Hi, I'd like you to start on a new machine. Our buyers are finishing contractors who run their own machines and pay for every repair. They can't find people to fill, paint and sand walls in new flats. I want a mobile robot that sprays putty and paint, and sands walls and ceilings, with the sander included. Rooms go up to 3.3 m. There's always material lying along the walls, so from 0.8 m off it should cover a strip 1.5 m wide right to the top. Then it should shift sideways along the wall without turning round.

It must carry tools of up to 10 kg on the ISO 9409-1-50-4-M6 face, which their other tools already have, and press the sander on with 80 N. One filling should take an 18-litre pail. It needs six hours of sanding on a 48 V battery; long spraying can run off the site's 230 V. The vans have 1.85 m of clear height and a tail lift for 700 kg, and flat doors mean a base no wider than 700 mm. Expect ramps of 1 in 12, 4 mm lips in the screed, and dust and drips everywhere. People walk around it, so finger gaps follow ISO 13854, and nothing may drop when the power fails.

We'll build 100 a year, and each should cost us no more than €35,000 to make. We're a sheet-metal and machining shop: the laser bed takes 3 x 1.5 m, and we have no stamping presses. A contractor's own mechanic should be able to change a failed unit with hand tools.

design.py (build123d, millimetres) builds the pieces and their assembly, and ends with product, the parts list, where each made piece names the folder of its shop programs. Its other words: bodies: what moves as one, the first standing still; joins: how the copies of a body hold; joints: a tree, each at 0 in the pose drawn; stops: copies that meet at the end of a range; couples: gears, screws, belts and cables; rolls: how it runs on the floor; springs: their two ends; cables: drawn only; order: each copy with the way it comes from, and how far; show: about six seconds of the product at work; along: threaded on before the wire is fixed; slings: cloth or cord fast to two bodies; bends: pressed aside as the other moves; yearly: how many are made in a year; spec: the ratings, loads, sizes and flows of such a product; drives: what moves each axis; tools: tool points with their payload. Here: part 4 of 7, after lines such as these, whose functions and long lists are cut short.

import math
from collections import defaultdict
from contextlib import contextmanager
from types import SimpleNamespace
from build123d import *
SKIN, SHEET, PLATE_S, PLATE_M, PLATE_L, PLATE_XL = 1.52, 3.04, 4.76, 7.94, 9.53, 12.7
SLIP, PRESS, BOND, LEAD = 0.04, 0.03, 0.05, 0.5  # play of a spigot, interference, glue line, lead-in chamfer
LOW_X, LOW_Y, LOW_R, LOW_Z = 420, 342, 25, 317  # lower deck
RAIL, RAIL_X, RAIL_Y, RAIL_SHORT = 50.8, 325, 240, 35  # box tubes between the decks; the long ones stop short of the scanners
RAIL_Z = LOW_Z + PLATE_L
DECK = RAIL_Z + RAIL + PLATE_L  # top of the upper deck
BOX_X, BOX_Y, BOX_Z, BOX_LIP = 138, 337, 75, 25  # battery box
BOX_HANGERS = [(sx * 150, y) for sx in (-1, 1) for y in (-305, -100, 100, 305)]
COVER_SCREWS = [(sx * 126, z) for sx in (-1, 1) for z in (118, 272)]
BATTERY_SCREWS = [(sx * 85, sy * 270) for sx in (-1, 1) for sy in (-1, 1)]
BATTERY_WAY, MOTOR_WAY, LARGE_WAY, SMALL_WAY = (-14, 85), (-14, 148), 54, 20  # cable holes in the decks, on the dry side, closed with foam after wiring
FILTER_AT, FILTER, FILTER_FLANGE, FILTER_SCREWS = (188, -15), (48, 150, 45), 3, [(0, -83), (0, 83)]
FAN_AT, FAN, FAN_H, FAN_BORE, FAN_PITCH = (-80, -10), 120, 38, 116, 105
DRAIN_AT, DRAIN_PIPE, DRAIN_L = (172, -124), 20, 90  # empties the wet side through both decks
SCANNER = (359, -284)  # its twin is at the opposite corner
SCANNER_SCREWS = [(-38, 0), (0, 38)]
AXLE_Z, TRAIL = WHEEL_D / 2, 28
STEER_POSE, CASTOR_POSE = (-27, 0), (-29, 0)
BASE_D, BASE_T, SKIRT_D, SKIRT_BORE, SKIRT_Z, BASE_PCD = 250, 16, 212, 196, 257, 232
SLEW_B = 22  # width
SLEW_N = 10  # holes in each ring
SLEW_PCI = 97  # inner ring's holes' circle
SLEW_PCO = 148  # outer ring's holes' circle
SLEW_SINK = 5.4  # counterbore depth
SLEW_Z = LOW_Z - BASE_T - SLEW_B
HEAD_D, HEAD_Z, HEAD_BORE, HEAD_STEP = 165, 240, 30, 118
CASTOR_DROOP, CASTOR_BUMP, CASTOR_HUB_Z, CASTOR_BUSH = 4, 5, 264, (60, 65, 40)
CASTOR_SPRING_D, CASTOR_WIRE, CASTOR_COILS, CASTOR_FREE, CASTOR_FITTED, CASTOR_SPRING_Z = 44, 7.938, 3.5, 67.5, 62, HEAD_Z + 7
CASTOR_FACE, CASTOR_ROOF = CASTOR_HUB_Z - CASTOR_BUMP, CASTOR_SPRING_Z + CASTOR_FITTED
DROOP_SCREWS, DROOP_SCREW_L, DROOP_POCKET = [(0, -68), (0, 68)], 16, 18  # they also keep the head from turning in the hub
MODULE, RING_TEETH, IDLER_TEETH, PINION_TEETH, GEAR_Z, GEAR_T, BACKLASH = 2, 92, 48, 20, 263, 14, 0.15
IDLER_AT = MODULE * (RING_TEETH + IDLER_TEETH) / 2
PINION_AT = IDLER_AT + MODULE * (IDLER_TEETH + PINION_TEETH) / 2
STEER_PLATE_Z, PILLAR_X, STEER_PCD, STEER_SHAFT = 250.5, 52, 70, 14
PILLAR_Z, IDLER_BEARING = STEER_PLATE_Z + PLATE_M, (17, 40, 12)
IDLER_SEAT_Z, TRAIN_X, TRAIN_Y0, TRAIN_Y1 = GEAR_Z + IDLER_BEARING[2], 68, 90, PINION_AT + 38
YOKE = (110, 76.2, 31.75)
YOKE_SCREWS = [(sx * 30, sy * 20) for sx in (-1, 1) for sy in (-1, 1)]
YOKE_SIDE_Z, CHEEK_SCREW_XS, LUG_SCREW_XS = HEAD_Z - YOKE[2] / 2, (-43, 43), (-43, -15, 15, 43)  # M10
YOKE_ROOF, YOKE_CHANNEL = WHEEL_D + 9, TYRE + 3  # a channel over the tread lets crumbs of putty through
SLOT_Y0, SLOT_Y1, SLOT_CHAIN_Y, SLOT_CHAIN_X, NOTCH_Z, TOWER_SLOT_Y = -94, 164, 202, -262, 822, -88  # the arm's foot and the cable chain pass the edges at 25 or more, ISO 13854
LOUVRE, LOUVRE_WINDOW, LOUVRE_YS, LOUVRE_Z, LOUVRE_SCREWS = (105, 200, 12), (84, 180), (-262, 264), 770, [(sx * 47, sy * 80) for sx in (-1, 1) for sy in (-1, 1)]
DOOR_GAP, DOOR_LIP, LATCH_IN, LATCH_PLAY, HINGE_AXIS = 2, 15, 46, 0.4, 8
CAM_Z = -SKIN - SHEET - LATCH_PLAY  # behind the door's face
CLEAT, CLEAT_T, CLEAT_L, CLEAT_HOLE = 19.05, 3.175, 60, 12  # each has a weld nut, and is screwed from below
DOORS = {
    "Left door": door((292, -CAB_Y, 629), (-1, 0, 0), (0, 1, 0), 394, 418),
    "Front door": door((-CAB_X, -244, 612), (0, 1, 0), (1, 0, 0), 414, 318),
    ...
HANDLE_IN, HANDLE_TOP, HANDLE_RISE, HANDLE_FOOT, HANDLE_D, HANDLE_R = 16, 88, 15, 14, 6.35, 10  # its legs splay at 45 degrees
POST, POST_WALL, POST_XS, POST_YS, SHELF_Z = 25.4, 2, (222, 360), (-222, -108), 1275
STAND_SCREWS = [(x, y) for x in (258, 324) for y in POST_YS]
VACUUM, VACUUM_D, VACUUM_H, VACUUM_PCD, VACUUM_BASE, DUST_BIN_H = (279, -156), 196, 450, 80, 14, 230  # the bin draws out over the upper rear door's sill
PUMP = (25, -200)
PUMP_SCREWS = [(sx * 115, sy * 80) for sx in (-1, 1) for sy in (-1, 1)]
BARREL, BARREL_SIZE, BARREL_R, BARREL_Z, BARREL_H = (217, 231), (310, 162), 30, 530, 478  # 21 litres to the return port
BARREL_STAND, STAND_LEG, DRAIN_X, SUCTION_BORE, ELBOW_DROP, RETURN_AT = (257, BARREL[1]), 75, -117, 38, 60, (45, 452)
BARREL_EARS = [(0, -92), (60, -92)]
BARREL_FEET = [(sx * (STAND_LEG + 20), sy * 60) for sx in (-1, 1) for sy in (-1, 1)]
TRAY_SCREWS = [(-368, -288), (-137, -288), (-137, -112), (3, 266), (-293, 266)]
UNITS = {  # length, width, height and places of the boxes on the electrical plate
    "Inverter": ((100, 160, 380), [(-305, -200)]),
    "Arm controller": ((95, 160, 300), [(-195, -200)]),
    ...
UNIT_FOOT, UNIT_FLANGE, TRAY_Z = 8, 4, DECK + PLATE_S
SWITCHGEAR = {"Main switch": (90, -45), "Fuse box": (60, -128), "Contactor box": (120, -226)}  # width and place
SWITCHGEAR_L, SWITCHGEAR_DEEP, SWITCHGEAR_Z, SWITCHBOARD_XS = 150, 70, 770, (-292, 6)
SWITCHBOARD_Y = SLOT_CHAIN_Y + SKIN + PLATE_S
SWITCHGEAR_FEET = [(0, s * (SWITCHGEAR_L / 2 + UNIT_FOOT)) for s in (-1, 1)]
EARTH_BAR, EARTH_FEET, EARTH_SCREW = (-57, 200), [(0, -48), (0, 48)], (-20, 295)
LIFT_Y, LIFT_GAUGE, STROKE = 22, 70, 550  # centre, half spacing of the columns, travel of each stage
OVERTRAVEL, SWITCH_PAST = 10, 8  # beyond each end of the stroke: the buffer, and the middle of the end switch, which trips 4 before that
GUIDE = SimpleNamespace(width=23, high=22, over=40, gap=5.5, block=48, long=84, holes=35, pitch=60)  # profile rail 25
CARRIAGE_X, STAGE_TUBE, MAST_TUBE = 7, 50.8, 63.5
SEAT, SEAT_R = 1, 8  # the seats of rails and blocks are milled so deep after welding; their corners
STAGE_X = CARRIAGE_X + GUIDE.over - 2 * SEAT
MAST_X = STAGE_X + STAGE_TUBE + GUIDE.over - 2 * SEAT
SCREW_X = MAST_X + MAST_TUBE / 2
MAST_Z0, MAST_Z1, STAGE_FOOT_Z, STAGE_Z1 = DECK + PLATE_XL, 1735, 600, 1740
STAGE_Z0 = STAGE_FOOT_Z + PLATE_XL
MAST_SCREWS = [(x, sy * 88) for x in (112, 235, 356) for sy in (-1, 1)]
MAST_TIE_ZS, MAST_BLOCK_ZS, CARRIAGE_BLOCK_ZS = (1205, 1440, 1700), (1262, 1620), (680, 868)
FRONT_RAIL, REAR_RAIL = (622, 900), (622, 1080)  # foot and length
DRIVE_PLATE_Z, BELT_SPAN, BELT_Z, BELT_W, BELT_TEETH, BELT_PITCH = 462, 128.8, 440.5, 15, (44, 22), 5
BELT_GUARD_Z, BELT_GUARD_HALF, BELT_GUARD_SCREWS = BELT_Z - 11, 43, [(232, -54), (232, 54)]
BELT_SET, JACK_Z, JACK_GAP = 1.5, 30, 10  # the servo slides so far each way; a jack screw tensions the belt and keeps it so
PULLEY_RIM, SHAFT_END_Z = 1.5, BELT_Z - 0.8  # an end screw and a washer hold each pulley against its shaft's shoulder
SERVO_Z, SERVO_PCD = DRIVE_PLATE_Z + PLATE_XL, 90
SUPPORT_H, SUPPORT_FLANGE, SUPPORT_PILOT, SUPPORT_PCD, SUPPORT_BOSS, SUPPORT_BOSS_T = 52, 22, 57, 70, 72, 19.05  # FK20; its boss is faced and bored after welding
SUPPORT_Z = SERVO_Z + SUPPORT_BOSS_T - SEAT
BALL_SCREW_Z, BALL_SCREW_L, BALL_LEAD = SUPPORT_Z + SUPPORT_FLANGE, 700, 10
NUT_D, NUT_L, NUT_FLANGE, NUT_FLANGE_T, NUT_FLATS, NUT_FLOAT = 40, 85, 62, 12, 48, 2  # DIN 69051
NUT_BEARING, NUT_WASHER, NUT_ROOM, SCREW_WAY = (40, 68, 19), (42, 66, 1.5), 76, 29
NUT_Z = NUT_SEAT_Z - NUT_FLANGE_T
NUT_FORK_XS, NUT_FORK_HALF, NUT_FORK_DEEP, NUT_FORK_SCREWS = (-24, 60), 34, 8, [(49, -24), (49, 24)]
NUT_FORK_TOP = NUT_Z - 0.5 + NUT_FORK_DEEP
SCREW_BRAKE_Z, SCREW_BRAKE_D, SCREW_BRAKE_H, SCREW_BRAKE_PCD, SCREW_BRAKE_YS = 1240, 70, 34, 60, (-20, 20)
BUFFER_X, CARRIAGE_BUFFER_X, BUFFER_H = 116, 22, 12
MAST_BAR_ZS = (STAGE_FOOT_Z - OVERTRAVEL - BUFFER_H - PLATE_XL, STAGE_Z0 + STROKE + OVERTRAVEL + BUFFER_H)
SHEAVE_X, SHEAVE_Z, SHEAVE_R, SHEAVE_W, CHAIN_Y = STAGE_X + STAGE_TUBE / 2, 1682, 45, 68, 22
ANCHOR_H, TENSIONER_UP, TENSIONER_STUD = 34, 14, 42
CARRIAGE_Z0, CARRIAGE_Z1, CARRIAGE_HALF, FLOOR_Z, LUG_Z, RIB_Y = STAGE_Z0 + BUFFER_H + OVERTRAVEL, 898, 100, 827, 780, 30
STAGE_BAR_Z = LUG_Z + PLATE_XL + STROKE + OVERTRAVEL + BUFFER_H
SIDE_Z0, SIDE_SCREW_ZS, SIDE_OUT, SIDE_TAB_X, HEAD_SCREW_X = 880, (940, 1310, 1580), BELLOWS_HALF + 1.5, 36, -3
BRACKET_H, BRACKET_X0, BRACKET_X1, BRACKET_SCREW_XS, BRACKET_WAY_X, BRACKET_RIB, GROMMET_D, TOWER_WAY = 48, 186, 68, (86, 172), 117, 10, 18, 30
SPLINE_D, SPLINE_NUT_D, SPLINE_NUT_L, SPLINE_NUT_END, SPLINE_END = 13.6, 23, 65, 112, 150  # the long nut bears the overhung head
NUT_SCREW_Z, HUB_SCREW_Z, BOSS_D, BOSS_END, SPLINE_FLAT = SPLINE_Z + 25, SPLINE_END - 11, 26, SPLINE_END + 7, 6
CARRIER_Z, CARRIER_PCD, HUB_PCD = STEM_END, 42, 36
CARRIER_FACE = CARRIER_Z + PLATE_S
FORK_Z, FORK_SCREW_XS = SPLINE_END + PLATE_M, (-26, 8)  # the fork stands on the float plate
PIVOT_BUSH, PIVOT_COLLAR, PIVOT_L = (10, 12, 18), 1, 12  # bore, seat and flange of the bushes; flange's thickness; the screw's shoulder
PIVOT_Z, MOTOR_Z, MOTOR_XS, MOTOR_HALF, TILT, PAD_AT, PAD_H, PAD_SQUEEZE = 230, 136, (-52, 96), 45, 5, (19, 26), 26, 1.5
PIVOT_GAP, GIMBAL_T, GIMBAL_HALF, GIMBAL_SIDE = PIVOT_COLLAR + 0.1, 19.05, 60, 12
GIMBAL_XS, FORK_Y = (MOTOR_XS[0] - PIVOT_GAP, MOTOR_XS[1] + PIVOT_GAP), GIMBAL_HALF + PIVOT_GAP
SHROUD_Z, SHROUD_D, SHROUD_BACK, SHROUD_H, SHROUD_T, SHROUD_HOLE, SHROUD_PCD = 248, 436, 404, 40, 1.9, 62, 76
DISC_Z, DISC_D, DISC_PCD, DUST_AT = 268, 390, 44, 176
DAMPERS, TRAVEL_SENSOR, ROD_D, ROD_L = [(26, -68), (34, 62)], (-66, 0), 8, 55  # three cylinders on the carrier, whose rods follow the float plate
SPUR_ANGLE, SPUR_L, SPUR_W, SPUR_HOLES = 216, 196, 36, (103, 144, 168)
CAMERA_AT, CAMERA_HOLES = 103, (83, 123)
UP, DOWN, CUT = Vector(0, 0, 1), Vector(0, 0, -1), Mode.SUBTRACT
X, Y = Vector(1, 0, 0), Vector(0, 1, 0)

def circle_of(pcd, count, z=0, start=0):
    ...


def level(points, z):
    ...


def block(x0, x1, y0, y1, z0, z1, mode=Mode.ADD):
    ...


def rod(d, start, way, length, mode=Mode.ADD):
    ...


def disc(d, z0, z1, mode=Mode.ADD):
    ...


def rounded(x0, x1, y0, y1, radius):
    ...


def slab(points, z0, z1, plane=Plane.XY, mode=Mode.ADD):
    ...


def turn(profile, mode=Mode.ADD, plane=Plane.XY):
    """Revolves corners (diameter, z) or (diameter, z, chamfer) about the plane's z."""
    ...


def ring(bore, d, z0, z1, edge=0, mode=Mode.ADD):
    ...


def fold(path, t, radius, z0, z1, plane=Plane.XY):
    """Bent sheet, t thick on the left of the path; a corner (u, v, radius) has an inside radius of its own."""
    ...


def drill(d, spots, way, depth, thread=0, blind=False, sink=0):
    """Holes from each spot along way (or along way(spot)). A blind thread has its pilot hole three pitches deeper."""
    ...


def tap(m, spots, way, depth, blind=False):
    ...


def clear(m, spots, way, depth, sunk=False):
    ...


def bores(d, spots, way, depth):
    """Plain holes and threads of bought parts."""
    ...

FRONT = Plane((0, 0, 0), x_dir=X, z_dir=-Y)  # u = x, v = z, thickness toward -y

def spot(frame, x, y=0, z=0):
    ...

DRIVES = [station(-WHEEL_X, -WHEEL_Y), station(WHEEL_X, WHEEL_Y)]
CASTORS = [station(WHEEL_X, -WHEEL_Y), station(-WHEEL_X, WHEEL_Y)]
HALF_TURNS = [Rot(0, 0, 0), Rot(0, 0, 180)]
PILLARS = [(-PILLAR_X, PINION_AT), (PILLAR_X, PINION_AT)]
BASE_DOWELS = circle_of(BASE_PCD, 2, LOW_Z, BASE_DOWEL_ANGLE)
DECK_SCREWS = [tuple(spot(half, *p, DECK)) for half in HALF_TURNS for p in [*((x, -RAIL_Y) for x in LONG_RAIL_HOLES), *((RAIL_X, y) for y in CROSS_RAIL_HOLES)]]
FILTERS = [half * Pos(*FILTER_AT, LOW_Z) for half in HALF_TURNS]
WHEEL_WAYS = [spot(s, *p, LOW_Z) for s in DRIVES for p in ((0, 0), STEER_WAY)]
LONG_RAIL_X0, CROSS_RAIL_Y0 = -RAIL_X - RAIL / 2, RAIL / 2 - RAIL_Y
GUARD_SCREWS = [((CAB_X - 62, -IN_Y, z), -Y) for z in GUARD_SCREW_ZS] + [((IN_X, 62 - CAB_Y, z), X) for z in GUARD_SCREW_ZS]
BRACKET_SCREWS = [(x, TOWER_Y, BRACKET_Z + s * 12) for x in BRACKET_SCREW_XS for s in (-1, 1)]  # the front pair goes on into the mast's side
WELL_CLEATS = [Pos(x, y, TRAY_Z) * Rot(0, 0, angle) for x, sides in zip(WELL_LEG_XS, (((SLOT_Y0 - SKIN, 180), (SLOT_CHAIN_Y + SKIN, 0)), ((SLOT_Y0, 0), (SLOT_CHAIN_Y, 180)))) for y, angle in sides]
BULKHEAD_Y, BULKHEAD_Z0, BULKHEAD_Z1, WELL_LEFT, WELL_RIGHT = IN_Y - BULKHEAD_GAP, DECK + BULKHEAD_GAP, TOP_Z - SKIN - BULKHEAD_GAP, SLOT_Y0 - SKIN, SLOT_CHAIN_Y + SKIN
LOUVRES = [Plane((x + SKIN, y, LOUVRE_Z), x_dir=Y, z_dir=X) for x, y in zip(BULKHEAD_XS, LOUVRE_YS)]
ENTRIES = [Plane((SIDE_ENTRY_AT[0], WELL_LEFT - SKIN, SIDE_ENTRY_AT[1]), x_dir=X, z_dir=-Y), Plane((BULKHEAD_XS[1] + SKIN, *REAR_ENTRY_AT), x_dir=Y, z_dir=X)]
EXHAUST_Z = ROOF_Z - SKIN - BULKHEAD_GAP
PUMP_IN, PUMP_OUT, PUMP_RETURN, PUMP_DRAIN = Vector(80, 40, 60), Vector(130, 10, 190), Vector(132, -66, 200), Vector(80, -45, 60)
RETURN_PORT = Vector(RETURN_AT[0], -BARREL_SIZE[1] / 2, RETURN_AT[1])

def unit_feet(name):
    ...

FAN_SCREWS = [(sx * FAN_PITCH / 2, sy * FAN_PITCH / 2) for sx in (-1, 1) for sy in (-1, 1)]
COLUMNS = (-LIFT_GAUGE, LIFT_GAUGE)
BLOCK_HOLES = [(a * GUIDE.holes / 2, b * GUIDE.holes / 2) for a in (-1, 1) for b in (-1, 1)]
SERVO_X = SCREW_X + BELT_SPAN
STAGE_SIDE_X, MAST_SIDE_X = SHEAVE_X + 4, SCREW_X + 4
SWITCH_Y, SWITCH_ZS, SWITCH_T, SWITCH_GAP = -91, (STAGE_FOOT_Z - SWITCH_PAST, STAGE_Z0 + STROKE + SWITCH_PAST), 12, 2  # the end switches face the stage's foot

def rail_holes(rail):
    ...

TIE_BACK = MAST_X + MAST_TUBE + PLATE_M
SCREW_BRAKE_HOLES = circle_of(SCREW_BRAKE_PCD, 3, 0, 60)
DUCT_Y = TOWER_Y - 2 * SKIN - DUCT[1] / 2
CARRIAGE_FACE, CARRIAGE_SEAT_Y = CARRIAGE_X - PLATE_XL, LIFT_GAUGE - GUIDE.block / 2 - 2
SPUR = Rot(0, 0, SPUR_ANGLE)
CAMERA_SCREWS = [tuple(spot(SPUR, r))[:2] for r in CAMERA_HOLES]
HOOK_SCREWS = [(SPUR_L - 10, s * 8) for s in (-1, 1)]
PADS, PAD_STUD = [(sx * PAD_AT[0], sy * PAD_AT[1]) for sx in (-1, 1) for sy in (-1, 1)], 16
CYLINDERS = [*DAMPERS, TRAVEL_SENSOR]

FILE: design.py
FORK_SCREWS = [(x, s * (FORK_Y + PLATE_L / 2)) for x in FORK_SCREW_XS for s in (-1, 1)]


def make_sensor_carrier():
    spur = [tuple(spot(SPUR, *p))[:2] for p in ((66, -SPUR_W / 2), (SPUR_L, -SPUR_W / 2), (SPUR_L, SPUR_W / 2), (66, SPUR_W / 2))]
    with BuildPart() as carrier:
        slab([(66, -52, 6), (66, 70, 6), (44, 86, 6), (4, 86, 6), (-40, 42, 6), (-86, 18, 6), (-86, -14, 6), spur[0], (*spur[1], 3), (*spur[2], 3), spur[3], (2, -90, 6), (42, -90, 6)], CARRIER_Z, CARRIER_FACE)
        drill(BOSS_D + 2, [(0, 0, CARRIER_FACE)], DOWN, PLATE_S)
        clear(5, circle_of(CARRIER_PCD, 4, CARRIER_FACE, 45), DOWN, PLATE_S)
        drill(20.2, level(CYLINDERS, CARRIER_FACE), DOWN, PLATE_S)
        drill(16, [spot(SPUR, r, 0, CARRIER_FACE) for r in SPUR_HOLES], DOWN, PLATE_S)
        clear(4, level(CAMERA_SCREWS, CARRIER_FACE) + [spot(SPUR, *p, CARRIER_FACE) for p in HOOK_SCREWS], DOWN, PLATE_S)
    return carrier.part


def make_float_plate():
    corners = [(28, -55), (38, -57), (38, -80), (12, -80), (-36, -73), (-36, -16), (-78, -11), (-78, 11), (-36, 16), (-36, 74), (46, 74), (46, 55), (28, 55)]
    with BuildPart() as plate:
        slab([(*p, 5) for p in corners], SPLINE_END, FORK_Z)
        drill(BOSS_D + 0.3, [(0, 0, FORK_Z)], DOWN, PLATE_M)
        clear(5, circle_of(HUB_PCD, 4, FORK_Z, 45) + level(FORK_SCREWS, FORK_Z), DOWN, PLATE_M)
        clear(6, level(PADS, FORK_Z), DOWN, PLATE_M)
        clear(4, level(CYLINDERS, FORK_Z), DOWN, PLATE_M)
        drill(4, level([(-10, -47), (-1, -47), (8, -47), (3, -54), (12, -55)], FORK_Z), DOWN, PLATE_M)
    return plate.part


def make_float_cylinder():
    """A damper or the travel sensor, on its threaded neck; z points back at the wrist."""
    with BuildPart() as case:
        turn([(ROD_D + 0.2, -14), (20, -14, 0.8), (20, 0), (30, 0), (30, 6), (27, 6), (27, 30, 1), (20, 30), (20, 34), (25, 34), (25, 46, 1), (0, 46), (0, 28), (ROD_D + 0.2, 28)])
    return case.part


def make_float_rod():
    with BuildPart() as plunger:
        disc(ROD_D, -ROD_L, 0)
        bores(4, [(0, 0, 0)], DOWN, 10)
    return plunger.part


def make_hose_hook():
    with BuildPart() as hook:
        fold([(SPUR_L - 19, CARRIER_Z), (SPUR_L + 14, CARRIER_Z), (SPUR_L + 42, CARRIER_Z - 22)][::-1], SHEET, SHEET, -SPUR_W / 2 + 2, SPUR_W / 2 - 2, FRONT)
        clear(4, level(HOOK_SCREWS, CARRIER_Z), DOWN, SHEET)
    return hook.part


def make_range_camera():
    """Looks along the wall, for the corner, ceiling or reveal that the head comes to."""
    with BuildPart() as camera:
        block(CAMERA_AT - 30, CAMERA_AT + 30, -17, 17, 0, 40)
        for s in (-1, 1):
            rod(24, (CAMERA_AT + s * 15, 17, 20), Y, 3)
        bores(4, [(r, 0, 0) for r in CAMERA_HOLES], UP, 8)
    return camera.part


def make_fork_leg():
    """Two of them carry the head, so stiffly that it rings near 40 Hz, far above the disc's 15."""
    x0, x1 = FORK_SCREW_XS
    with BuildPart() as leg:
        slab([(x0 - 8, FORK_Z), (x1 + 8, FORK_Z), (11, PIVOT_Z + 10, 9), (-11, PIVOT_Z + 10, 9)], -PLATE_L / 2, PLATE_L / 2, FRONT)
        drill(PIVOT_BUSH[1], [(0, -PLATE_L / 2, PIVOT_Z)], Y, PLATE_L)
        tap(5, [(x, 0, FORK_Z) for x in FORK_SCREW_XS], UP, 14, blind=True)
    return leg.part


def make_gimbal_ring():
    """Pitches in the fork; the motor rolls in the bushes at its ends."""
    (x0, x1), inside, z0, z1 = GIMBAL_XS, GIMBAL_HALF - GIMBAL_SIDE, PIVOT_Z - GIMBAL_T / 2, PIVOT_Z + GIMBAL_T / 2
    with BuildPart() as gimbal:
        slab(rounded(x0 - PLATE_L, x1 + PLATE_L, -GIMBAL_HALF, GIMBAL_HALF, 14), z0, z1)
        slab(rounded(x0, x1, -inside, inside, 2), z0, z1, mode=CUT)
        for s, x in zip((-1, 1), GIMBAL_XS):
            drill(PIVOT_BUSH[1], [(x + s * PLATE_L, 0, PIVOT_Z)], X * -s, PLATE_L)
            tap(8, [(0, s * GIMBAL_HALF, PIVOT_Z)], Y * -s, GIMBAL_SIDE)
    return gimbal.part


def make_pivot_bush():
    bore, seat, flange = PIVOT_BUSH
    with BuildPart() as bush:
        turn([(bore + BOND, -PIVOT_COLLAR), (flange, -PIVOT_COLLAR), (flange, 0), (seat + PRESS, 0), (seat + PRESS, 9, 0.3), (bore + BOND, 9)])
    return bush.part


def make_sander_motor():
    (x0, x1), back = MOTOR_XS, FORK_Z + PAD_H - PAD_SQUEEZE
    with BuildPart() as motor:
        slab([(x0, back), (x0, SHROUD_Z), (x1, SHROUD_Z), (x1, MOTOR_Z + 14), (82, MOTOR_Z), (38, MOTOR_Z), (38, back)], -MOTOR_HALF, MOTOR_HALF, FRONT)
        block(30, x1 + 1, -MOTOR_HALF - 1, MOTOR_HALF + 1, MOTOR_Z + 30, MOTOR_Z + 31.5, CUT)
        block(39, x1 - 2, 1 - MOTOR_HALF, MOTOR_HALF - 1, MOTOR_Z + 30, MOTOR_Z + 31.5)  # seam of the cover
        disc(20.3, SHROUD_Z - 40, SHROUD_Z, CUT)
        for s, x in zip((-1, 1), MOTOR_XS):
            bores(8, [(x, 0, PIVOT_Z)], X * -s, 14)
        bores(5, circle_of(SHROUD_PCD, 4, SHROUD_Z, 45), DOWN, 10)
    return motor.part


def make_sander_spindle():
    with BuildPart() as spindle:
        turn([(0, SHROUD_Z - 39.8), (20, SHROUD_Z - 39.8), (20, DISC_Z - 9), (58, DISC_Z - 9), (58, DISC_Z), (20, DISC_Z), (20, DISC_Z + 2.5), (0, DISC_Z + 2.5)])
        bores(5, circle_of(DISC_PCD, 4, DISC_Z), DOWN, 9)
    return spindle.part


SHROUD_SHAPE = [(0, 0), (SHROUD_BACK / 2, 0), (SHROUD_D / 2, 14), (SHROUD_D / 2, SHROUD_H)]


def make_shroud():
    with BuildPart() as shroud:
        with BuildPart(mode=Mode.PRIVATE) as strip:
            fold([(SHROUD_HOLE / 2, 0), *SHROUD_SHAPE[1:]], SHROUD_T, 4, 0, 1, FRONT)
        revolve(strip.faces().sort_by(Axis.Y)[-1], Axis.Z)
        clear(5, circle_of(SHROUD_PCD, 4, 0, 45), UP, SHROUD_T)
        drill(25, [(-DUST_AT, 0, 0)], UP, SHROUD_T)
    return shroud.part


def make_dust_stub():
    with BuildPart() as stub:
        turn([(21, -34, LEAD), (31, -34, 1), (31, 0), (24.9, 0), (24.9, SHROUD_T), (21, SHROUD_T)])
    return stub.part


def make_sanding_disc():
    with BuildPart() as plate:
        disc(DISC_D, DISC_Z, DISC_Z + SHEET)
        drill(20.1, [(0, 0, DISC_Z)], UP, SHEET)
        clear(5, circle_of(DISC_PCD, 4, DISC_Z), UP, SHEET)
        drill(22, circle_of(240, 8, DISC_Z), UP, SHEET)  # dust holes
    return plate.part


def make_sanding_pad():
    with BuildPart() as pad:
        ring(64, DISC_D, DISC_Z + SHEET, SHROUD_Z + SHROUD_H + 5)
        bores(22, circle_of(240, 8, DISC_Z), UP, 30)
    return pad.part


# ================================================================ where each copy goes, in the order of assembly
# Every screw and set screw goes in with medium thread locker; bolts have locking nuts. The glue is retaining compound in the joints' seats, and epoxy at the arm's tubes.
PLACES, BODIES, STEPS = defaultdict(list), defaultdict(list, frame=[]), [[]]
JOINS, JOINTS, COUPLES, MOTORS, STOPS, SPRINGS, BENDS = [], [], [], [], [], [], []
HERE = Location()
SCREW_NAMES = {"ISO4762": "Cap screw", "ISO7380": "Button screw", "ISO10642": "Countersunk screw"}


def heading(frame, way):
    return spot(frame, *way) - frame.position


def facing(at, way, x_dir=None):
    return Plane(at, x_dir=x_dir, z_dir=way).location


def put(piece, body, place=HERE):
    PLACES[piece].append(place)
    BODIES[body].append(name := f"{piece}-{len(PLACES[piece])}")
    return name


def step(names, way, travel, **more):
    STEPS[-1].append({"put": list(names), **({"from": list(way), "travel": travel} if way else {}), **more})
    return names


def fit(piece, body, place=HERE, way=None, travel=100, **more):
    return step([put(piece, body, place)], way, travel, **more)[0]


def join(how, first, *others):
    JOINS.extend([first, other, how] for other in others)


def screw(standard, m, length, body, spots, way, frame=HERE, lift=2, via=()):
    """Screws whose heads bear on the spots; they come from way (or from way(spot)), and in a closed room first by the moves of via, listed outward."""
    sets = defaultdict(list)
    for at in spots:
        out = heading(frame, way(at) if callable(way) else way)
        sets[tuple(round(v, 6) for v in out)].append(put(f"{SCREW_NAMES[standard]} M{m}x{length}", body, facing(spot(frame, *at), out)))
    for out, names in sets.items():
        if via:
            step(names, None, 0, path=[list(move) for move in (Vector(out) * (length + lift), *via)])
        else:
            step(names, out, length + lift)


def on_threads(piece, body, spots, way, frame=HERE, travel=15, via=()):
    """Nuts or washers that bear on the spots, and come from way."""
    out = heading(frame, way)
    names = [put(piece, body, facing(spot(frame, *at), out)) for at in spots]
    return step(names, None, 0, path=[list(move) for move in (out * travel, *via)]) if via else step(names, out, travel)


@contextmanager
def group(name, way, travel, **more):
    """What is built aside and then put in as one."""
    STEPS.append([])
    yield
    steps = STEPS.pop()
    STEPS[-1].append({"group": name, "steps": steps})
    step(["@" + name], way, travel, **more)


def joint(name, on, frame=HERE, axis=UP, at=(0, 0, 0), kind="hinge", moves=None, **more):
    JOINTS.append({"name": name, "type": kind, "on": on, "moves": moves or name, "at": list(spot(frame, *at)), "axis": list(heading(frame, axis)), **more})


def motor(name, by, rated, peak, speed, brake=True):
    MOTORS.append({"joint": name, "by": list(by), "rated": rated, "peak": peak, "speed": speed, "brake": brake})


def bearing(name, outer_body, inner_body, place, way, travel=40):
    return step([put(name + " outer ring", outer_body, place), put(name + " inner ring", inner_body, place)], way, travel)


def washered_screw(body, frame):
    fit("Large washer M8", body, frame, heading(frame, UP), 10)
    screw("ISO7380", 8, 16, body, [(0, 0, 2)], UP, frame)


def fit_swivel(name, at, turned):
    """Base and slewing bearing, alike on drives and castors."""
    fit("Swivel base", "frame", at)
    over = Pos(0, 0, SLEW_Z + SLEW_B) * Rot(180, 0, 0)
    step([put("Slewing bearing outer ring", "frame", at * over), put("Slewing bearing inner ring", name, turned * over)], DOWN, 60)
    screw("ISO4762", 5, 25, "frame", circle_of(SLEW_PCO, SLEW_N, SLEW_Z + SLEW_SINK), DOWN, at)


def fit_yoke(body, turned):
    fit("Yoke", body, turned, DOWN, 40)
    screw("ISO10642", 8, 40, body, level(YOKE_SCREWS, YOKE_ROOF), DOWN, turned)


def yoke_screws(xs, y):
    return [(x, y, YOKE_SIDE_Z) for x in xs]


WHEELS = []


def fit_drive(side, at, pose):
    steer, wheel, idler, pinion = (f"{side} {part}" for part in ("steering", "wheel", "idler", "pinion"))
    turned = at * Rot(0, 0, pose)
    axle = turned * Pos(0, 0, AXLE_Z)
    with group(side + " drive", DOWN, 100):
        fit_swivel(steer, at, turned)
        gear = fit("Steering gear", steer, turned, DOWN, 60)
        screw("ISO10642", 5, 50, steer, circle_of(SLEW_PCI, SLEW_N, HEAD_Z), DOWN, turned)
        fit_yoke(steer, turned)
        unit = step([put("Hub drive case", steer, axle), put("Hub drive output", wheel, axle), put("Drive tyre", wheel, axle)], heading(turned, -Y), 280)
        screw("ISO4762", 10, 30, steer, yoke_screws(LUG_SCREW_XS, -YOKE[1] / 2 - 12), -Y, turned)
    screw("ISO4762", 8, 25, "frame", circle_of(BASE_PCD, 6, LOW_Z - BASE_T), DOWN, at)
    idler_turn = 270 - (180 - (90 - pose) * RING_TEETH) / IDLER_TEETH  # a gap faces each tooth
    pinion_turn = 270 - (180 - (90 - idler_turn) * IDLER_TEETH) / PINION_TEETH
    idler_at, pinion_at = at * Pos(0, IDLER_AT), at * Pos(0, PINION_AT)
    keyed = pinion_at * Rot(0, 0, pinion_turn)
    fit("Idler spacer", "frame", idler_at * Pos(0, 0, IDLER_SEAT_Z), DOWN, 80)
    with group(side + " idler set", DOWN, 50):
        middle = fit("Idler gear", idler, idler_at * Rot(0, 0, idler_turn))
        join("press", middle, bearing("Idler bearing", idler, "frame", idler_at * Pos(0, 0, GEAR_Z), DOWN)[0])
    fit("Idler collar", "frame", idler_at * Pos(0, 0, PILLAR_Z), DOWN, 30)
    with group(side + " steering train", DOWN, 100):
        join("weld", fit("Steering plate", "frame", at), fit("Gear guard", "frame", at, UP, 20))
        with group(side + " steering servo", DOWN, 60):
            servo = step([put("Steering motor", "frame", pinion_at * Pos(0, 0, STEER_PLATE_Z)), put("Steering motor shaft", pinion, keyed * Pos(0, 0, STEER_PLATE_Z))], None, 0)
            small = fit("Steering pinion", pinion, keyed, UP, 40)
            fit("Set screw M5x8", pinion, keyed * facing((-15 + SLIP / 4, 0, GEAR_Z + GEAR_T + 5.5), -X), heading(keyed, -X), 10)
        screw("ISO7380", 5, 16, "frame", circle_of(STEER_PCD, 4, PILLAR_Z, 45), UP, pinion_at, 50)
        step([put("Pillar", "frame", at * Pos(*p, PILLAR_Z)) for p in PILLARS], UP, 70)
    screw("ISO4762", 8, 75, "frame", level(PILLARS, STEER_PLATE_Z), DOWN, at)
    washered_screw("frame", idler_at * facing((0, 0, STEER_PLATE_Z), DOWN))
    joint(steer, "frame", at, at=(0, 0, SLEW_Z + SLEW_B / 2), range=[-120 - pose, 120 - pose])
    joint(wheel, steer, axle, heading(HERE, Y))
    joint(idler, "frame", idler_at, at=(0, 0, GEAR_Z + IDLER_BEARING[2] / 2))
    joint(pinion, "frame", pinion_at, at=(0, 0, STEER_PLATE_Z))
    COUPLES.append({"follows": idler, "drive": steer, "ratio": -RING_TEETH / IDLER_TEETH, "between": [middle, gear]})
    COUPLES.append({"follows": pinion, "drive": idler, "ratio": -IDLER_TEETH / PINION_TEETH, "between": [small, middle]})
    motor(steer, servo, 80, 200, 60, False)
    motor(wheel, unit[:2], 68, 170, 223)
    WHEELS.extend([[wheel, unit[2]]] * (pose == 0))

def fit_castor(side, at, pose):
    name, fork, wheel = (f"{side} castor{part}" for part in ("", " fork", " wheel"))
    turned, half = at * Rot(0, 0, pose), YOKE[1] / 2
    axle = turned * Pos(-TRAIL, 0, AXLE_Z)
    with group(name + " unit", DOWN, 100):
        fit_swivel(name, at, turned)
        with group(name + " hub set", DOWN, 70):
            join("press", cup := fit("Castor hub", name, turned), fit("Castor bush", name, turned * Pos(0, 0, CASTOR_HUB_Z), DOWN, 50))
        screw("ISO10642", 5, 25, name, circle_of(SLEW_PCI, SLEW_N, CASTOR_HUB_Z), DOWN, turned)
        spring = fit("Castor spring", name, turned * Pos(0, 0, CASTOR_SPRING_Z), DOWN, 70)
        head = fit("Castor head", fork, turned, DOWN, 70)
        stops = step([put("Droop screw", name, turned * facing(p, DOWN)) for p in level(DROOP_SCREWS, CASTOR_HUB_Z)], DOWN, 40)
        fit_yoke(fork, turned)
        for s, y in ((-1, -half), (1, half + PLATE_M)):
            fit("Castor cheek", fork, turned * Pos(0, y), heading(turned, Y * s), 40)
            screw("ISO7380", 10, 25, fork, yoke_screws(CHEEK_SCREW_XS, s * (half + PLATE_M)), Y * s, turned)
    screw("ISO4762", 8, 25, "frame", circle_of(BASE_PCD, 6, LOW_Z - BASE_T), DOWN, at)
    unit = step([put("Castor wheel", wheel, axle), put("Castor tyre", wheel, axle), put("Castor bearings", fork, axle)], DOWN, 180)
    fit("Castor axle", fork, axle * facing((0, -half - PLATE_M, 0), Y), heading(turned, -Y), 100)
    washered_screw(fork, axle * facing((0, half + PLATE_M, 0), Y))
    joint(name, "frame", at, at=(0, 0, SLEW_Z + SLEW_B / 2))
    joint(fork, name, at, at=(0, 0, CASTOR_HUB_Z + CASTOR_BUSH[2] / 2), kind="slide", range=[-CASTOR_DROOP, CASTOR_BUMP], holds_by="load")  # it droops only where the floor falls away
    joint(wheel, fork, axle, Y)
    STOPS.extend([{"joint": fork, "at": -CASTOR_DROOP, "between": [head, stops[0]]}, {"joint": fork, "at": CASTOR_BUMP, "between": [head, cup]}])
    SPRINGS.append({"copy": spring, "from": [fork, list(spot(at, 0, 0, CASTOR_SPRING_Z))], "to": [name, list(spot(at, 0, 0, CASTOR_ROOF))]})
    WHEELS.extend([[wheel, unit[1]]] * (pose == 0))


def fit_chassis():
    deck = fit("Lower deck", "frame")
    for half in HALF_TURNS:  # stitch welded
        join("weld", deck, fit("Long rail", "frame", half * facing((LONG_RAIL_X0, -RAIL_Y, RAIL_Z + RAIL / 2), X, UP), UP, 60))
    for x in (-RAIL_X, RAIL_X):
        join("weld", deck, fit("Cross rail", "frame", facing((x, CROSS_RAIL_Y0, RAIL_Z + RAIL / 2), Y, UP), UP, 60))
    for k, half in enumerate(HALF_TURNS, 1):
        for x, way in ((LONG_RAIL_X0, -X), (-LONG_RAIL_X0 - RAIL_SHORT, X)):
            join("press", f"Long rail-{k}", fit("Rail plug", "frame", half * facing((x, -RAIL_Y, RAIL_Z + RAIL / 2), way, UP), heading(half, way), 20))
    step([put("Small deck grommet", "frame", Pos(at)) for at in WHEEL_WAYS] + [put("Large deck grommet", "frame", Pos(*BATTERY_WAY, LOW_Z))], DOWN, 20)
    join("press", deck, *step([put("Dowel 6x20", "frame", at * Pos(*p) * Pos(0, 0, -11)) for at in DRIVES for p in BASE_DOWELS], DOWN, 20))
    step([put("Idler pin", "frame", at * facing((0, IDLER_AT, RAIL_Z), DOWN)) for at in DRIVES], UP, 100)
    upper = fit("Upper deck", "frame", HERE, UP, 60)
    screw("ISO10642", 6, 16, "frame", DECK_SCREWS, UP)
    join("glue", fit("Drain pipe", "frame", Pos(*DRAIN_AT, DECK - DRAIN_L), UP, DRAIN_L + 10), deck, upper)  # bedded in sealant
    step([put("Large deck grommet", "frame", Pos(*at, DECK - PLATE_L)) for at in (BATTERY_WAY, MOTOR_WAY)], UP, 20)
    for side, at, pose in zip(("left", "right"), CASTORS, CASTOR_POSE):
        fit_castor(side, at, pose)
    for side, at, pose in zip(("left", "right"), DRIVES, STEER_POSE):
        fit_drive(side, at, pose)
    with group("battery box", None, 0, path=[[0, 0, -40], [0, -720, 0]]):
        halves = fit("Battery box half", "frame"), fit("Battery box half", "frame", HALF_TURNS[1], -X, 40)
        join("weld", *halves, fit("Box strap", "frame", HERE, X, 40))
        for half, s in zip(halves, (1, -1)):
            join("press", half, *on_threads("Clinch nut M5", "frame", [(x, BOX_Y - SHEET, z) for x, z in COVER_SCREWS if x * s > 0], -Y))
        fit("Battery cover", "frame", HERE, UP, 250)
        screw("ISO7380", 5, 8, "frame", [(x, -BOX_Y, z) for x, z in COVER_SCREWS], -Y)
    screw("ISO4762", 6, 12, "frame", level(BOX_HANGERS, LOW_Z - SHEET), DOWN)
    fit("Battery", "frame", Pos(0, 0, BOX_Z + SHEET), Y, 700)
    screw("ISO7380", 6, 12, "frame", level(BATTERY_SCREWS, BOX_Z), DOWN)
    fit("Battery hatch", "frame", HERE, Y, 40)
    screw("ISO7380", 5, 10, "frame", [(x, BOX_Y + SHEET, z) for x, z in COVER_SCREWS], Y)
    for at in FILTERS:
        fit("Air filter", "frame", at, DOWN, 60)
        screw("ISO7380", 5, 10, "frame", level(FILTER_SCREWS, -FILTER_FLANGE), DOWN, at)


LIFT = Pos(0, LIFT_Y)


def fit_stage():
    with group("stage frame", None, 0):
        foot = fit("Stage foot", "stage", LIFT)
        columns = step([put("Stage column", "stage", LIFT * Pos(SHEAVE_X, y, STAGE_Z0)) for y in COLUMNS], UP, 60)
        join("weld", foot, *columns)
        for tie in (fit("Stage bar", "stage", LIFT, -X, 80), fit("Stage head", "stage", LIFT, UP, 60)):
            join("weld", tie, *columns)
    buffers = [fit("Lift buffer", "stage", LIFT * facing((CARRIAGE_BUFFER_X, 0, z), way), way, 20) for z, way in ((STAGE_Z0, UP), (STAGE_BAR_Z, DOWN))]
    for name, rail, x, way, body, heights in (("Front", FRONT_RAIL, STAGE_X + SEAT, -X, "carriage", CARRIAGE_BLOCK_ZS), ("Rear", REAR_RAIL, STAGE_X + STAGE_TUBE - SEAT, X, "frame", MAST_BLOCK_ZS)):
        frames = [LIFT * facing((x, y, 0), UP, way) for y in COLUMNS]
        step([put(name + " rail", "stage", f * Pos(0, 0, rail[0])) for f in frames], way, 60)
        for f in frames:
            screw("ISO4762", 6, 20, "stage", [(GUIDE.high - 9, 0, z) for z in rail_holes(rail)], X, f)
        for z in heights:
            step([put(name + " guide block", body, f * Pos(0, 0, z)) for f in frames], None, 0, path=[[0, 0, sum(rail) + 50 - z], list(way * 80)])
    axle = LIFT * facing((SHEAVE_X, 0, SHEAVE_Z), Y, X)
    with group("sheave set", -X, 160):
        sheave = fit("Sheave", "sheave", axle)
        for s in (-1, 1):
            join("press", sheave, bearing("Sheave bearing", "sheave", "stage", axle * Pos(0, 0, s * (SHEAVE_W / 2 - 6) - 6), Y * s)[0])
    step([put("Sheave spacer", "stage", axle * Rot(turn_over, 0, 0) * Pos(0, 0, SHEAVE_W / 2)) for turn_over in (0, 180)], -X, 160)
    fit("Sheave pin", "stage", axle * Pos(0, 0, -LIFT_GAUGE - STAGE_TUBE / 2), -Y, 220)
    washered_screw("stage", axle * Pos(0, 0, LIFT_GAUGE + STAGE_TUBE / 2))
    joint("sheave", "stage", axle)
    return foot, buffers


def fit_end_screw(body, pulley):
    on_threads("Large washer M6", body, [(0, 0, -PULLEY_RIM)], DOWN, pulley, 8, [X * 260])
    screw("ISO7380", 6, 12, body, [(0, 0, -PULLEY_RIM - 2)], DOWN, pulley, via=[X * 260])


def fit_screw_brake():
    over = [[0, 0, 45], [200, 0, 0]]
    fit("Brake bracket", "frame", LIFT, path=over)
    screw("ISO4762", 6, 12, "frame", [(TIE_BACK + PLATE_S, y, MAST_TIE_ZS[0]) for y in SCREW_BRAKE_YS], X, LIFT, via=[X * 200])
    at = LIFT * Pos(SCREW_X, 0, SCREW_BRAKE_Z)
    step([put("Screw brake", "frame", at), put("Screw brake hub", "ball screw", at)], None, 0, path=over)
    screw("ISO4762", 4, 40, "frame", [(x, y, SCREW_BRAKE_H) for x, y, _ in SCREW_BRAKE_HOLES], UP, at, via=[X * 200])


def fit_lift():
    with group("mast", UP, 100):
        foot = fit("Mast foot", "frame", LIFT)
        columns = step([put("Mast column", "frame", LIFT * Pos(SCREW_X, y, MAST_Z0)) for y in COLUMNS], UP, 60)
        plates = [fit("Drive plate", "frame", LIFT, X, 150), *step([put("Mast tie", "frame", LIFT * Pos(MAST_X + MAST_TUBE, 0, z)) for z in MAST_TIE_ZS], X, 60),
                  *step([put("Mast bar", "frame", LIFT * Pos(0, 0, z)) for z in MAST_BAR_ZS], -X, 60)]
        for plate in (foot, *plates):
            join("weld", plate, *columns)
        join("weld", plates[0], fit("Jack lug", "frame", LIFT * Pos(SERVO_X - 40 - JACK_GAP, 0, SERVO_Z), UP, 60), fit("Support boss", "frame", LIFT * Pos(SCREW_X, 0, SERVO_Z), -X, 100))
        fit("Set screw M6x25", "frame", LIFT * facing((SERVO_X - 40 - 25, 0, SERVO_Z + JACK_Z), -X), -X, 40)
    on_threads("Washer M10", "frame", level(MAST_SCREWS, MAST_Z0), UP, LIFT)
    screw("ISO4762", 10, 25, "frame", level(MAST_SCREWS, MAST_Z0 + 2), UP, LIFT)
    buffers = [fit("Lift buffer", "frame", LIFT * facing((BUFFER_X, 0, z), way), way, 20) for z, way in ((MAST_BAR_ZS[0] + PLATE_XL, UP), (MAST_BAR_ZS[1], DOWN))]
    step([put("Chain anchor", "frame", LIFT * Pos(SHEAVE_X + SHEAVE_R, s * CHAIN_Y, MAST_BAR_ZS[1] + PLATE_XL)) for s in (-1, 1)], UP, 30)
    for z in SWITCH_ZS:
        fit("End switch", "frame", frame := LIFT * Pos(MAST_X, SWITCH_Y, z), -X, 40)
        screw("ISO4762", 4, 12, "frame", [(4.5 - SWITCH_T, 0, s * 12) for s in (-1, 1)], -X, frame)
    spindle_at, servo_at, nut_at = (LIFT * Pos(x, 0, z) for x, z in ((SCREW_X, SUPPORT_Z), (SERVO_X, SERVO_Z), (SCREW_X, NUT_Z)))
    _, race = step([put("Screw support", "frame", spindle_at), put("Screw support inner ring", "ball screw", spindle_at * Pos(0, 0, SUPPORT_FLANGE - SUPPORT_H))], None, 0, path=[[0, 0, 33], [-200, 0, 0]])
    screw("ISO4762", 6, 30, "frame", circle_of(SUPPORT_PCD, 4, SUPPORT_FLANGE, 45), UP, spindle_at)
    with group("ball screw set", None, 0, path=[[0, 0, 90], [-3, 0, 0], [0, 0, 1250]]):
        spindle, nut = step([put("Ball screw", "ball screw", LIFT * Pos(SCREW_X, 0, BALL_SCREW_Z)), put("Ball nut", "stage", nut_at)], None, 0)
        seat = nut_at * Pos(0, 0, NUT_FLANGE_T)
        join("glue", fit("Nut bearing", "stage", seat, UP, 720), fit("Thrust washer", "stage", seat * Pos(0, 0, NUT_BEARING[2]), UP, 720))  # its steel back is bonded; its PTFE face slides
    join("press", race, spindle)
    with group("stage set", None, 0, path=[[0, 0, 3], [-1.2, 0, 0], [0, 0, 55], [-260, 0, 0]]):
        stage_foot, carriage_buffers = fit_stage()
    screw("ISO4762", 6, 12, "frame", [(MAST_X + PLATE_S, c + y, z + dz) for c in COLUMNS for z in MAST_BLOCK_ZS for y, dz in BLOCK_HOLES], X, LIFT, MAST_TUBE)
    fork_at = LIFT * Pos(SCREW_X, 0, NUT_FORK_TOP)
    fit("Nut fork", "stage", fork_at, X, 220)
    step([put("Nut spacer", "stage", fork_at * Pos(*p)) for p in NUT_FORK_SCREWS], X, 170)
    screw("ISO4762", 8, 50, "stage", level(NUT_FORK_SCREWS, STAGE_Z0 - NUT_FORK_TOP), UP, fork_at)
    fit_screw_brake()
    under, large, small = [[0, 0, -33], [260, 0, 0]], LIFT * Pos(SCREW_X, 0, BELT_Z), LIFT * Pos(SERVO_X, 0, BELT_Z) * HALF_TURNS[1]
    pulleys = [fit("Screw pulley", "ball screw", large, path=under)]
    servo = step([put("Lift servo", "frame", servo_at), put("Lift servo shaft", "lift servo", servo_at * HALF_TURNS[1])], None, 0, path=[[0, 0, 50], [200, 0, 0]])
    screw("ISO4762", 5, 30, "frame", circle_of(SERVO_PCD, 4, 8, 45), UP, servo_at)
    on_threads("Flange nut M5", "frame", circle_of(SERVO_PCD, 4, -PLATE_XL, 45), DOWN, servo_at, 12)
    with group("belt set", None, 0, path=under):
        pulleys.append(fit("Servo pulley", "lift servo", small))
        belt = fit("Timing belt", "frame", large, path=[[110, 0, 0], [0, 0, 40]])
    fit_end_screw("ball screw", large)
    fit_end_screw("lift servo", small)
    with group("belt guard set", X, 160):
        join("press", fit("Belt guard", "frame", LIFT), *on_threads("Clinch nut M5", "frame", level(BELT_GUARD_SCREWS, DRIVE_PLATE_Z - SKIN), DOWN, LIFT))
    screw("ISO4762", 5, 16, "frame", level(BELT_GUARD_SCREWS, SERVO_Z), UP, LIFT)
    with group("carriage set", -X, 300):
        back = fit("Carriage back", "carriage", LIFT)
        floor = fit("Carriage floor", "carriage", LIFT, -X, 60)
        ribs = step([put("Carriage rib", "carriage", LIFT * Pos(0, s * RIB_Y)) for s in (-1, 1)], DOWN, 200)
        lugs = step([put("Carriage lug", "carriage", LIFT * Pos(0, 0, z - LUG_Z)) for z in (CARRIAGE_Z0, LUG_Z)], X, 40)
        join("weld", back, floor, *lugs, *ribs)
        join("weld", floor, fit("Chain horn", "carriage", HERE, UP, 60), *ribs)
        for s in (-1, 1):  # two nuts set each chain's length
            at = LIFT * Pos(SHEAVE_X - SHEAVE_R, s * CHAIN_Y, LUG_Z + PLATE_XL)
            with group(f"chain tensioner {s:+}", UP, 150):
                fit("Chain tensioner", "carriage", at * Pos(0, 0, TENSIONER_UP))
                fit("Nut M8", "carriage", at, DOWN, 40)
            on_threads("Lock nut M8", "carriage", [(0, 0, -PLATE_XL)], DOWN, at, 20, [X * 60])
    for c in COLUMNS:
        screw("ISO4762", 6, 20, "carriage", [(CARRIAGE_FACE, c + y, z + dz) for z in CARRIAGE_BLOCK_ZS for y, dz in BLOCK_HOLES], -X, LIFT, via=[Y * 5 * c])
    for s, place in ((1, Pos(0, 0, SIDE_Z0)), (-1, Pos(0, 0, STAGE_Z1) * Rot(180, 0, 0))):
        fit("Stage side", "stage", LIFT * place, Y * s, 60)
        screw("ISO7380", 5, 8, "stage", [(STAGE_SIDE_X, s * (LIFT_GAUGE + STAGE_TUBE / 2 + SKIN), z) for z in SIDE_SCREW_ZS], Y * s, LIFT)
        screw("ISO4762", 3, 6, "stage", [(HEAD_SCREW_X, s * (SIDE_OUT + SKIN), STAGE_Z1 + PLATE_M / 2)], Y * s, LIFT)
    with group("mast side set", Y, 60):
        cover = fit("Mast side", "frame", LIFT)
        join("press", cover, *on_threads("Clinch nut M5", "frame", [Vector(at) - Y * 2 * SKIN for at in BRACKET_SCREWS[:2]], -Y))
        join("glue", cover, fit("Cable duct", "frame", Pos(BRACKET_WAY_X, DUCT_Y), -Y, 60))
    screw("ISO7380", 5, 8, "frame", [(MAST_SIDE_X, LIFT_GAUGE + MAST_TUBE / 2 + SKIN, z) for z in SIDE_SCREW_ZS[:2]], Y, LIFT)
    join("glue", fit("Bellows", "stage", LIFT, -X, 60), "Stage head-1", back)  # held by hook and loop tape
    ends = [-OVERTRAVEL, STROKE + OVERTRAVEL]
    joint("lift", "frame", LIFT, at=(MAST_X - GUIDE.over / 2, 0, MAST_BLOCK_ZS[0]), kind="slide", moves="stage", range=ends)
    joint("carriage", "stage", LIFT, at=(STAGE_X - GUIDE.over / 2, 0, CARRIAGE_BLOCK_ZS[0]), kind="slide", range=ends)
    joint("ball screw", "frame", spindle_at)
    joint("lift servo", "frame", servo_at)
    COUPLES.append({"follows": "ball screw", "drive": "lift", "ratio": -360 / BALL_LEAD, "between": [spindle, nut], "unit": True})
    COUPLES.append({"follows": "lift servo", "drive": "ball screw", "between": pulleys[::-1], "belt": belt})
    COUPLES.append({"follows": "carriage", "drive": "lift", "ratio": 1, "cable": True})  # two leaf chains over the sheave
    STOPS.extend({"joint": "lift", "at": at, "between": [stage_foot, buffer]} for at, buffer in zip(ends, buffers))
    STOPS.extend({"joint": "carriage", "at": at, "between": list(pair)} for at, *pair in zip(ends, lugs, carriage_buffers))
    motor("lift", servo, 2700, 8000, 50)


def fit_equipment():
    with group("vacuum frame", UP, 100):
        foot = fit("Frame foot", "frame")
        posts = step([put("Frame post", "frame", Pos(x, y, DECK + PLATE_S)) for x in POST_XS for y in POST_YS], UP, 60)
        join("weld", foot, *posts)
        join("weld", fit("Shelf", "frame", HERE, UP, 60), *posts)
    screw("ISO4762", 6, 12, "frame", level(STAND_SCREWS, DECK + PLATE_S), UP, lift=60, via=[Y * -300])
    vacuum = Pos(*VACUUM, SHELF_Z + PLATE_S)
    unit = step([put("Vacuum", "frame", vacuum), put("Dust bin", "dust bin", vacuum)], UP, 600)
    join("glue", unit[0], fit("Exhaust seal", "frame", Pos(*VACUUM, EXHAUST_Z), UP, 20))
    joint("dust bin", "frame", vacuum, X, (0, 0, VACUUM_BASE), "slide", range=[0, 240], comes_out=True, after={"upper rear door latch": 90, "upper rear door": 90}, holds_by=list(unit))
    screw("ISO4762", 6, 12, "frame", circle_of(VACUUM_PCD, 4, SHELF_Z, 45), DOWN, Pos(*VACUUM), via=[X * 250])
    with group("pump set", -Y, 300):
        fit("Pump", "frame", Pos(*PUMP, DECK))
        fit("Suction tail", "frame", Pos(*PUMP, DECK) * facing(PUMP_IN, Y, X), Y, 30)
    screw("ISO4762", 8, 16, "frame", level(PUMP_SCREWS, DECK + 8), UP, Pos(*PUMP))
    fit("Drain valve", "frame", Pos(*PUMP, DECK) * facing(PUMP_DRAIN, -Y, X), -Y, 80)
    fit("Pressure nipple", "frame", Pos(*PUMP, DECK) * facing(PUMP_OUT, X, Y), X, 30)
    fit("Barrel stand", "frame", Pos(*BARREL_STAND), Y, 220)
    screw("ISO4762", 6, 12, "frame", level(BARREL_FEET, DECK + SHEET), UP, Pos(*BARREL_STAND))
    barrel = Pos(*BARREL, BARREL_Z)
    with group("barrel", UP, 1300):  # TIG welded
        bottom, outlet, wall = fit("Barrel bottom", "frame", barrel), fit("Barrel outlet", "frame", barrel * Pos(DRAIN_X), DOWN, 40), fit("Barrel wall", "frame", barrel, UP, 40)
        join("weld", bottom, outlet, wall)
        join("weld", outlet, fit("Outlet elbow", "frame", barrel * Pos(DRAIN_X), DOWN, 40))
        fit_panel_fitting("Return port", spot(barrel, *RETURN_PORT), -Y, via=[UP * 100])
        join("glue", wall, fit("Barrel seal", "frame", barrel, UP, 30))
    screw("ISO4762", 6, 16, "frame", level(BARREL_EARS, SHEET), UP, barrel)
    on_threads("Lock nut M6", "frame", level(BARREL_EARS, -SHEET), DOWN, barrel, 45, [Y * 250])


def fit_cleat(at):
    cleat = fit("Cleat", "frame", at, heading(at, Y), 30)
    join("weld", cleat, fit("Weld nut M6", "frame", at * Pos(0, CLEAT_HOLE, CLEAT_T), UP, 20))
    return cleat


def fit_well():
    """Well and bulkheads are seam welded and coated, and then take their fittings."""
    floor, walls = fit("Well floor", "frame"), []
    for k, (y, way) in enumerate(((SLOT_Y0, -Y), (WELL_RIGHT, Y))):
        walls.append(fit("Well wall", "frame", Pos(0, y), way, 40))
        join("weld", walls[-1], floor, *map(fit_cleat, WELL_CLEATS[k::2]))
    side, rear = fit("Side bulkhead", "frame", HERE, -Y, 40), fit("Rear bulkhead", "frame", HERE, X, 40)
    join("weld", side, walls[0], rear)
    join("weld", rear, walls[1], floor)
    join("weld", walls[1], fit("Switchboard", "frame", HERE, Y, 40))
    join("glue", fit("Bulkhead seal", "frame", path=[[5, -5, 0], [200, 0, 0]]), side, rear)
    for plane in LOUVRES:
        fit("Louvre", "frame", plane.location, X, 30)
        screw("ISO7380", 4, 6, "frame", level(LOUVRE_SCREWS, -SKIN), DOWN, plane.location)
    for name, plane in zip(("Side cable entry", "Rear cable entry"), ENTRIES):
        fit(name, "frame", plane.location, plane.z_dir, 20)
    for name, (_, x) in SWITCHGEAR.items():
        fit(name, "frame", at := facing((x, SWITCHBOARD_Y, SWITCHGEAR_Z), Y, X), Y, 60)
        screw("ISO4762", 4, 8, "frame", level(SWITCHGEAR_FEET, UNIT_FLANGE), UP, at)
    return floor


def fit_electrics():
    with group("electrics", -X, 460):
        fit("Electrical plate", "frame")
        for name, (_, places) in UNITS.items():
            step([put(name, "frame", Pos(*at, TRAY_Z)) for at in places], UP, 400)
            screw("ISO4762", 4, 8, "frame", [spot(Pos(*at), *p, TRAY_Z + UNIT_FLANGE) for at in places for p in unit_feet(name)], UP)
        fit("Earth bar", "frame", bar := Pos(*EARTH_BAR, TRAY_Z), UP, 400)
        screw("ISO4762", 4, 8, "frame", level(EARTH_FEET, UNIT_FLANGE), UP, bar)
        fit("Fan", "frame", fan := Pos(*FAN_AT, TRAY_Z), UP, 400)
        screw("ISO4762", 4, 40, "frame", level(FAN_SCREWS, FAN_H - 2), UP, fan)
        with group("well", UP, 420):
            floor = fit_well()
        for at in WELL_CLEATS:
            screw("ISO10642", 6, 16, "frame", [(0, CLEAT_HOLE, -PLATE_S)], DOWN, at)
        join("glue", fit("Lower bellows", "frame", LIFT, UP, 400), floor, "Carriage back-1")  # held by hook and loop tape
    for s in (-1, 1):
        screw("ISO4762", 6, 12, "frame", [p for p in level(TRAY_SCREWS, TRAY_Z) if s * p[1] > 0], UP, via=[Y * s * 260])
    screw("ISO7380", 6, 8, "frame", [(*EARTH_SCREW, DECK)], UP)  # the deck's earth lead
    for half in HALF_TURNS:
        fit("Laser scanner", "frame", half * Pos(*SCANNER, DECK), UP, 80)
        screw("ISO4762", 4, 12, "frame", level(SCANNER_SCREWS, DECK + 4), UP, half * Pos(*SCANNER))


def fit_panel_fitting(piece, at, out, sheet=SKIN, nut="Panel nut M20", x_dir=None, via=()):
    fit(piece, "frame", facing(at, out, x_dir), out, 80)
    fit(nut, "frame", facing(Vector(at) - out * sheet, -out), path=[list(move) for move in (out * -50, *via)])


def hang_door(name, shell):
    """Strike and concealed hinges are spot welded inside the shell."""
    d, body = DOORS[name], name.lower()
    frame = d.plane.location
    inside = heading(frame, Y)
    strike = fit("Strike", "frame", frame * Pos(d.width, 0, d.latch - 30 * bool(d.step)), inside, 20)
    panel = fit(name, body, frame, -inside, 40)
    pin = frame * Pos(DOOR_GAP + HINGE_AXIS, HINGE_AXIS)
    for z in d.hinges:
        fixed, moving = step([put("Hinge frame leaf", "frame", pin * Pos(0, 0, z)), put("Hinge door leaf", body, pin * Pos(0, 0, z))], inside, 30)
        join("weld", shell, fixed)
        join("weld", panel, moving)
    join("weld", shell, strike)
    if name == "Lid":
        join("weld", panel, fit("Lid handle", body, frame * facing((d.width - HANDLE_IN, 0, 0), -Y, UP), -inside, 30))
    joint(body, "frame", pin, DOWN, range=[0, 90], holds_by=[fixed, moving])
    STOPS.extend([{"joint": body, "at": 0, "between": [panel, strike]}, {"joint": body, "at": 90, "between": [panel, fixed]}])
    return JOINTS[-1], strike


def fit_latch(name, hinge, strike):
    d, body = DOORS[name], name.lower()
    frame, latch = d.plane.location * facing((d.width - LATCH_IN, 0, d.latch), -Y, X), body + " latch"
    out = heading(frame, UP)
    unit = step([put("Latch body", body, frame), put("Latch spindle", latch, frame)], out, 30)
    screw("ISO7380", 4, 6, body, [(0, s * 40, -SKIN) for s in (-1, 1)], DOWN, frame, 30, [DOWN * 1300])
    cam = fit("Latch cam", latch, frame, -out, 15)
    screw("ISO7380", 5, 10, latch, [(0, 0, CAM_Z - PLATE_S)], DOWN, frame)
    joint(latch, body, frame, range=[0, 90], holds_by=list(unit))
    hinge.update(after={latch: 90}, holds_by=[cam, strike])


def fit_corner(half, shell):
    away = heading(half, Vector(1, -1, 0).normalized())
    fit("Corner cover", "frame", half, away, 60)
    for at, way in GUARD_SCREWS:
        screw("ISO7380", 4, 6, "frame", [at], -way, half)
    join("glue", shell, fit("Light strip", "frame", half, away, 60))


def fit_cleats(shell, places, earth):
    join("weld", shell, *map(fit_cleat, places), fit("Earth stud", "frame", facing(earth, -Y), -Y, 20))
    on_threads("Lock nut M6", "frame", [Vector(earth) - Y * 2], -Y)


def screw_cleats(places):
    """From the gap between the decks."""
    for at in places:
        screw("ISO7380", 6, 20, "frame", [(0, CLEAT_HOLE, -PLATE_L)], DOWN, at, via=[heading(at, -Y) * 60])
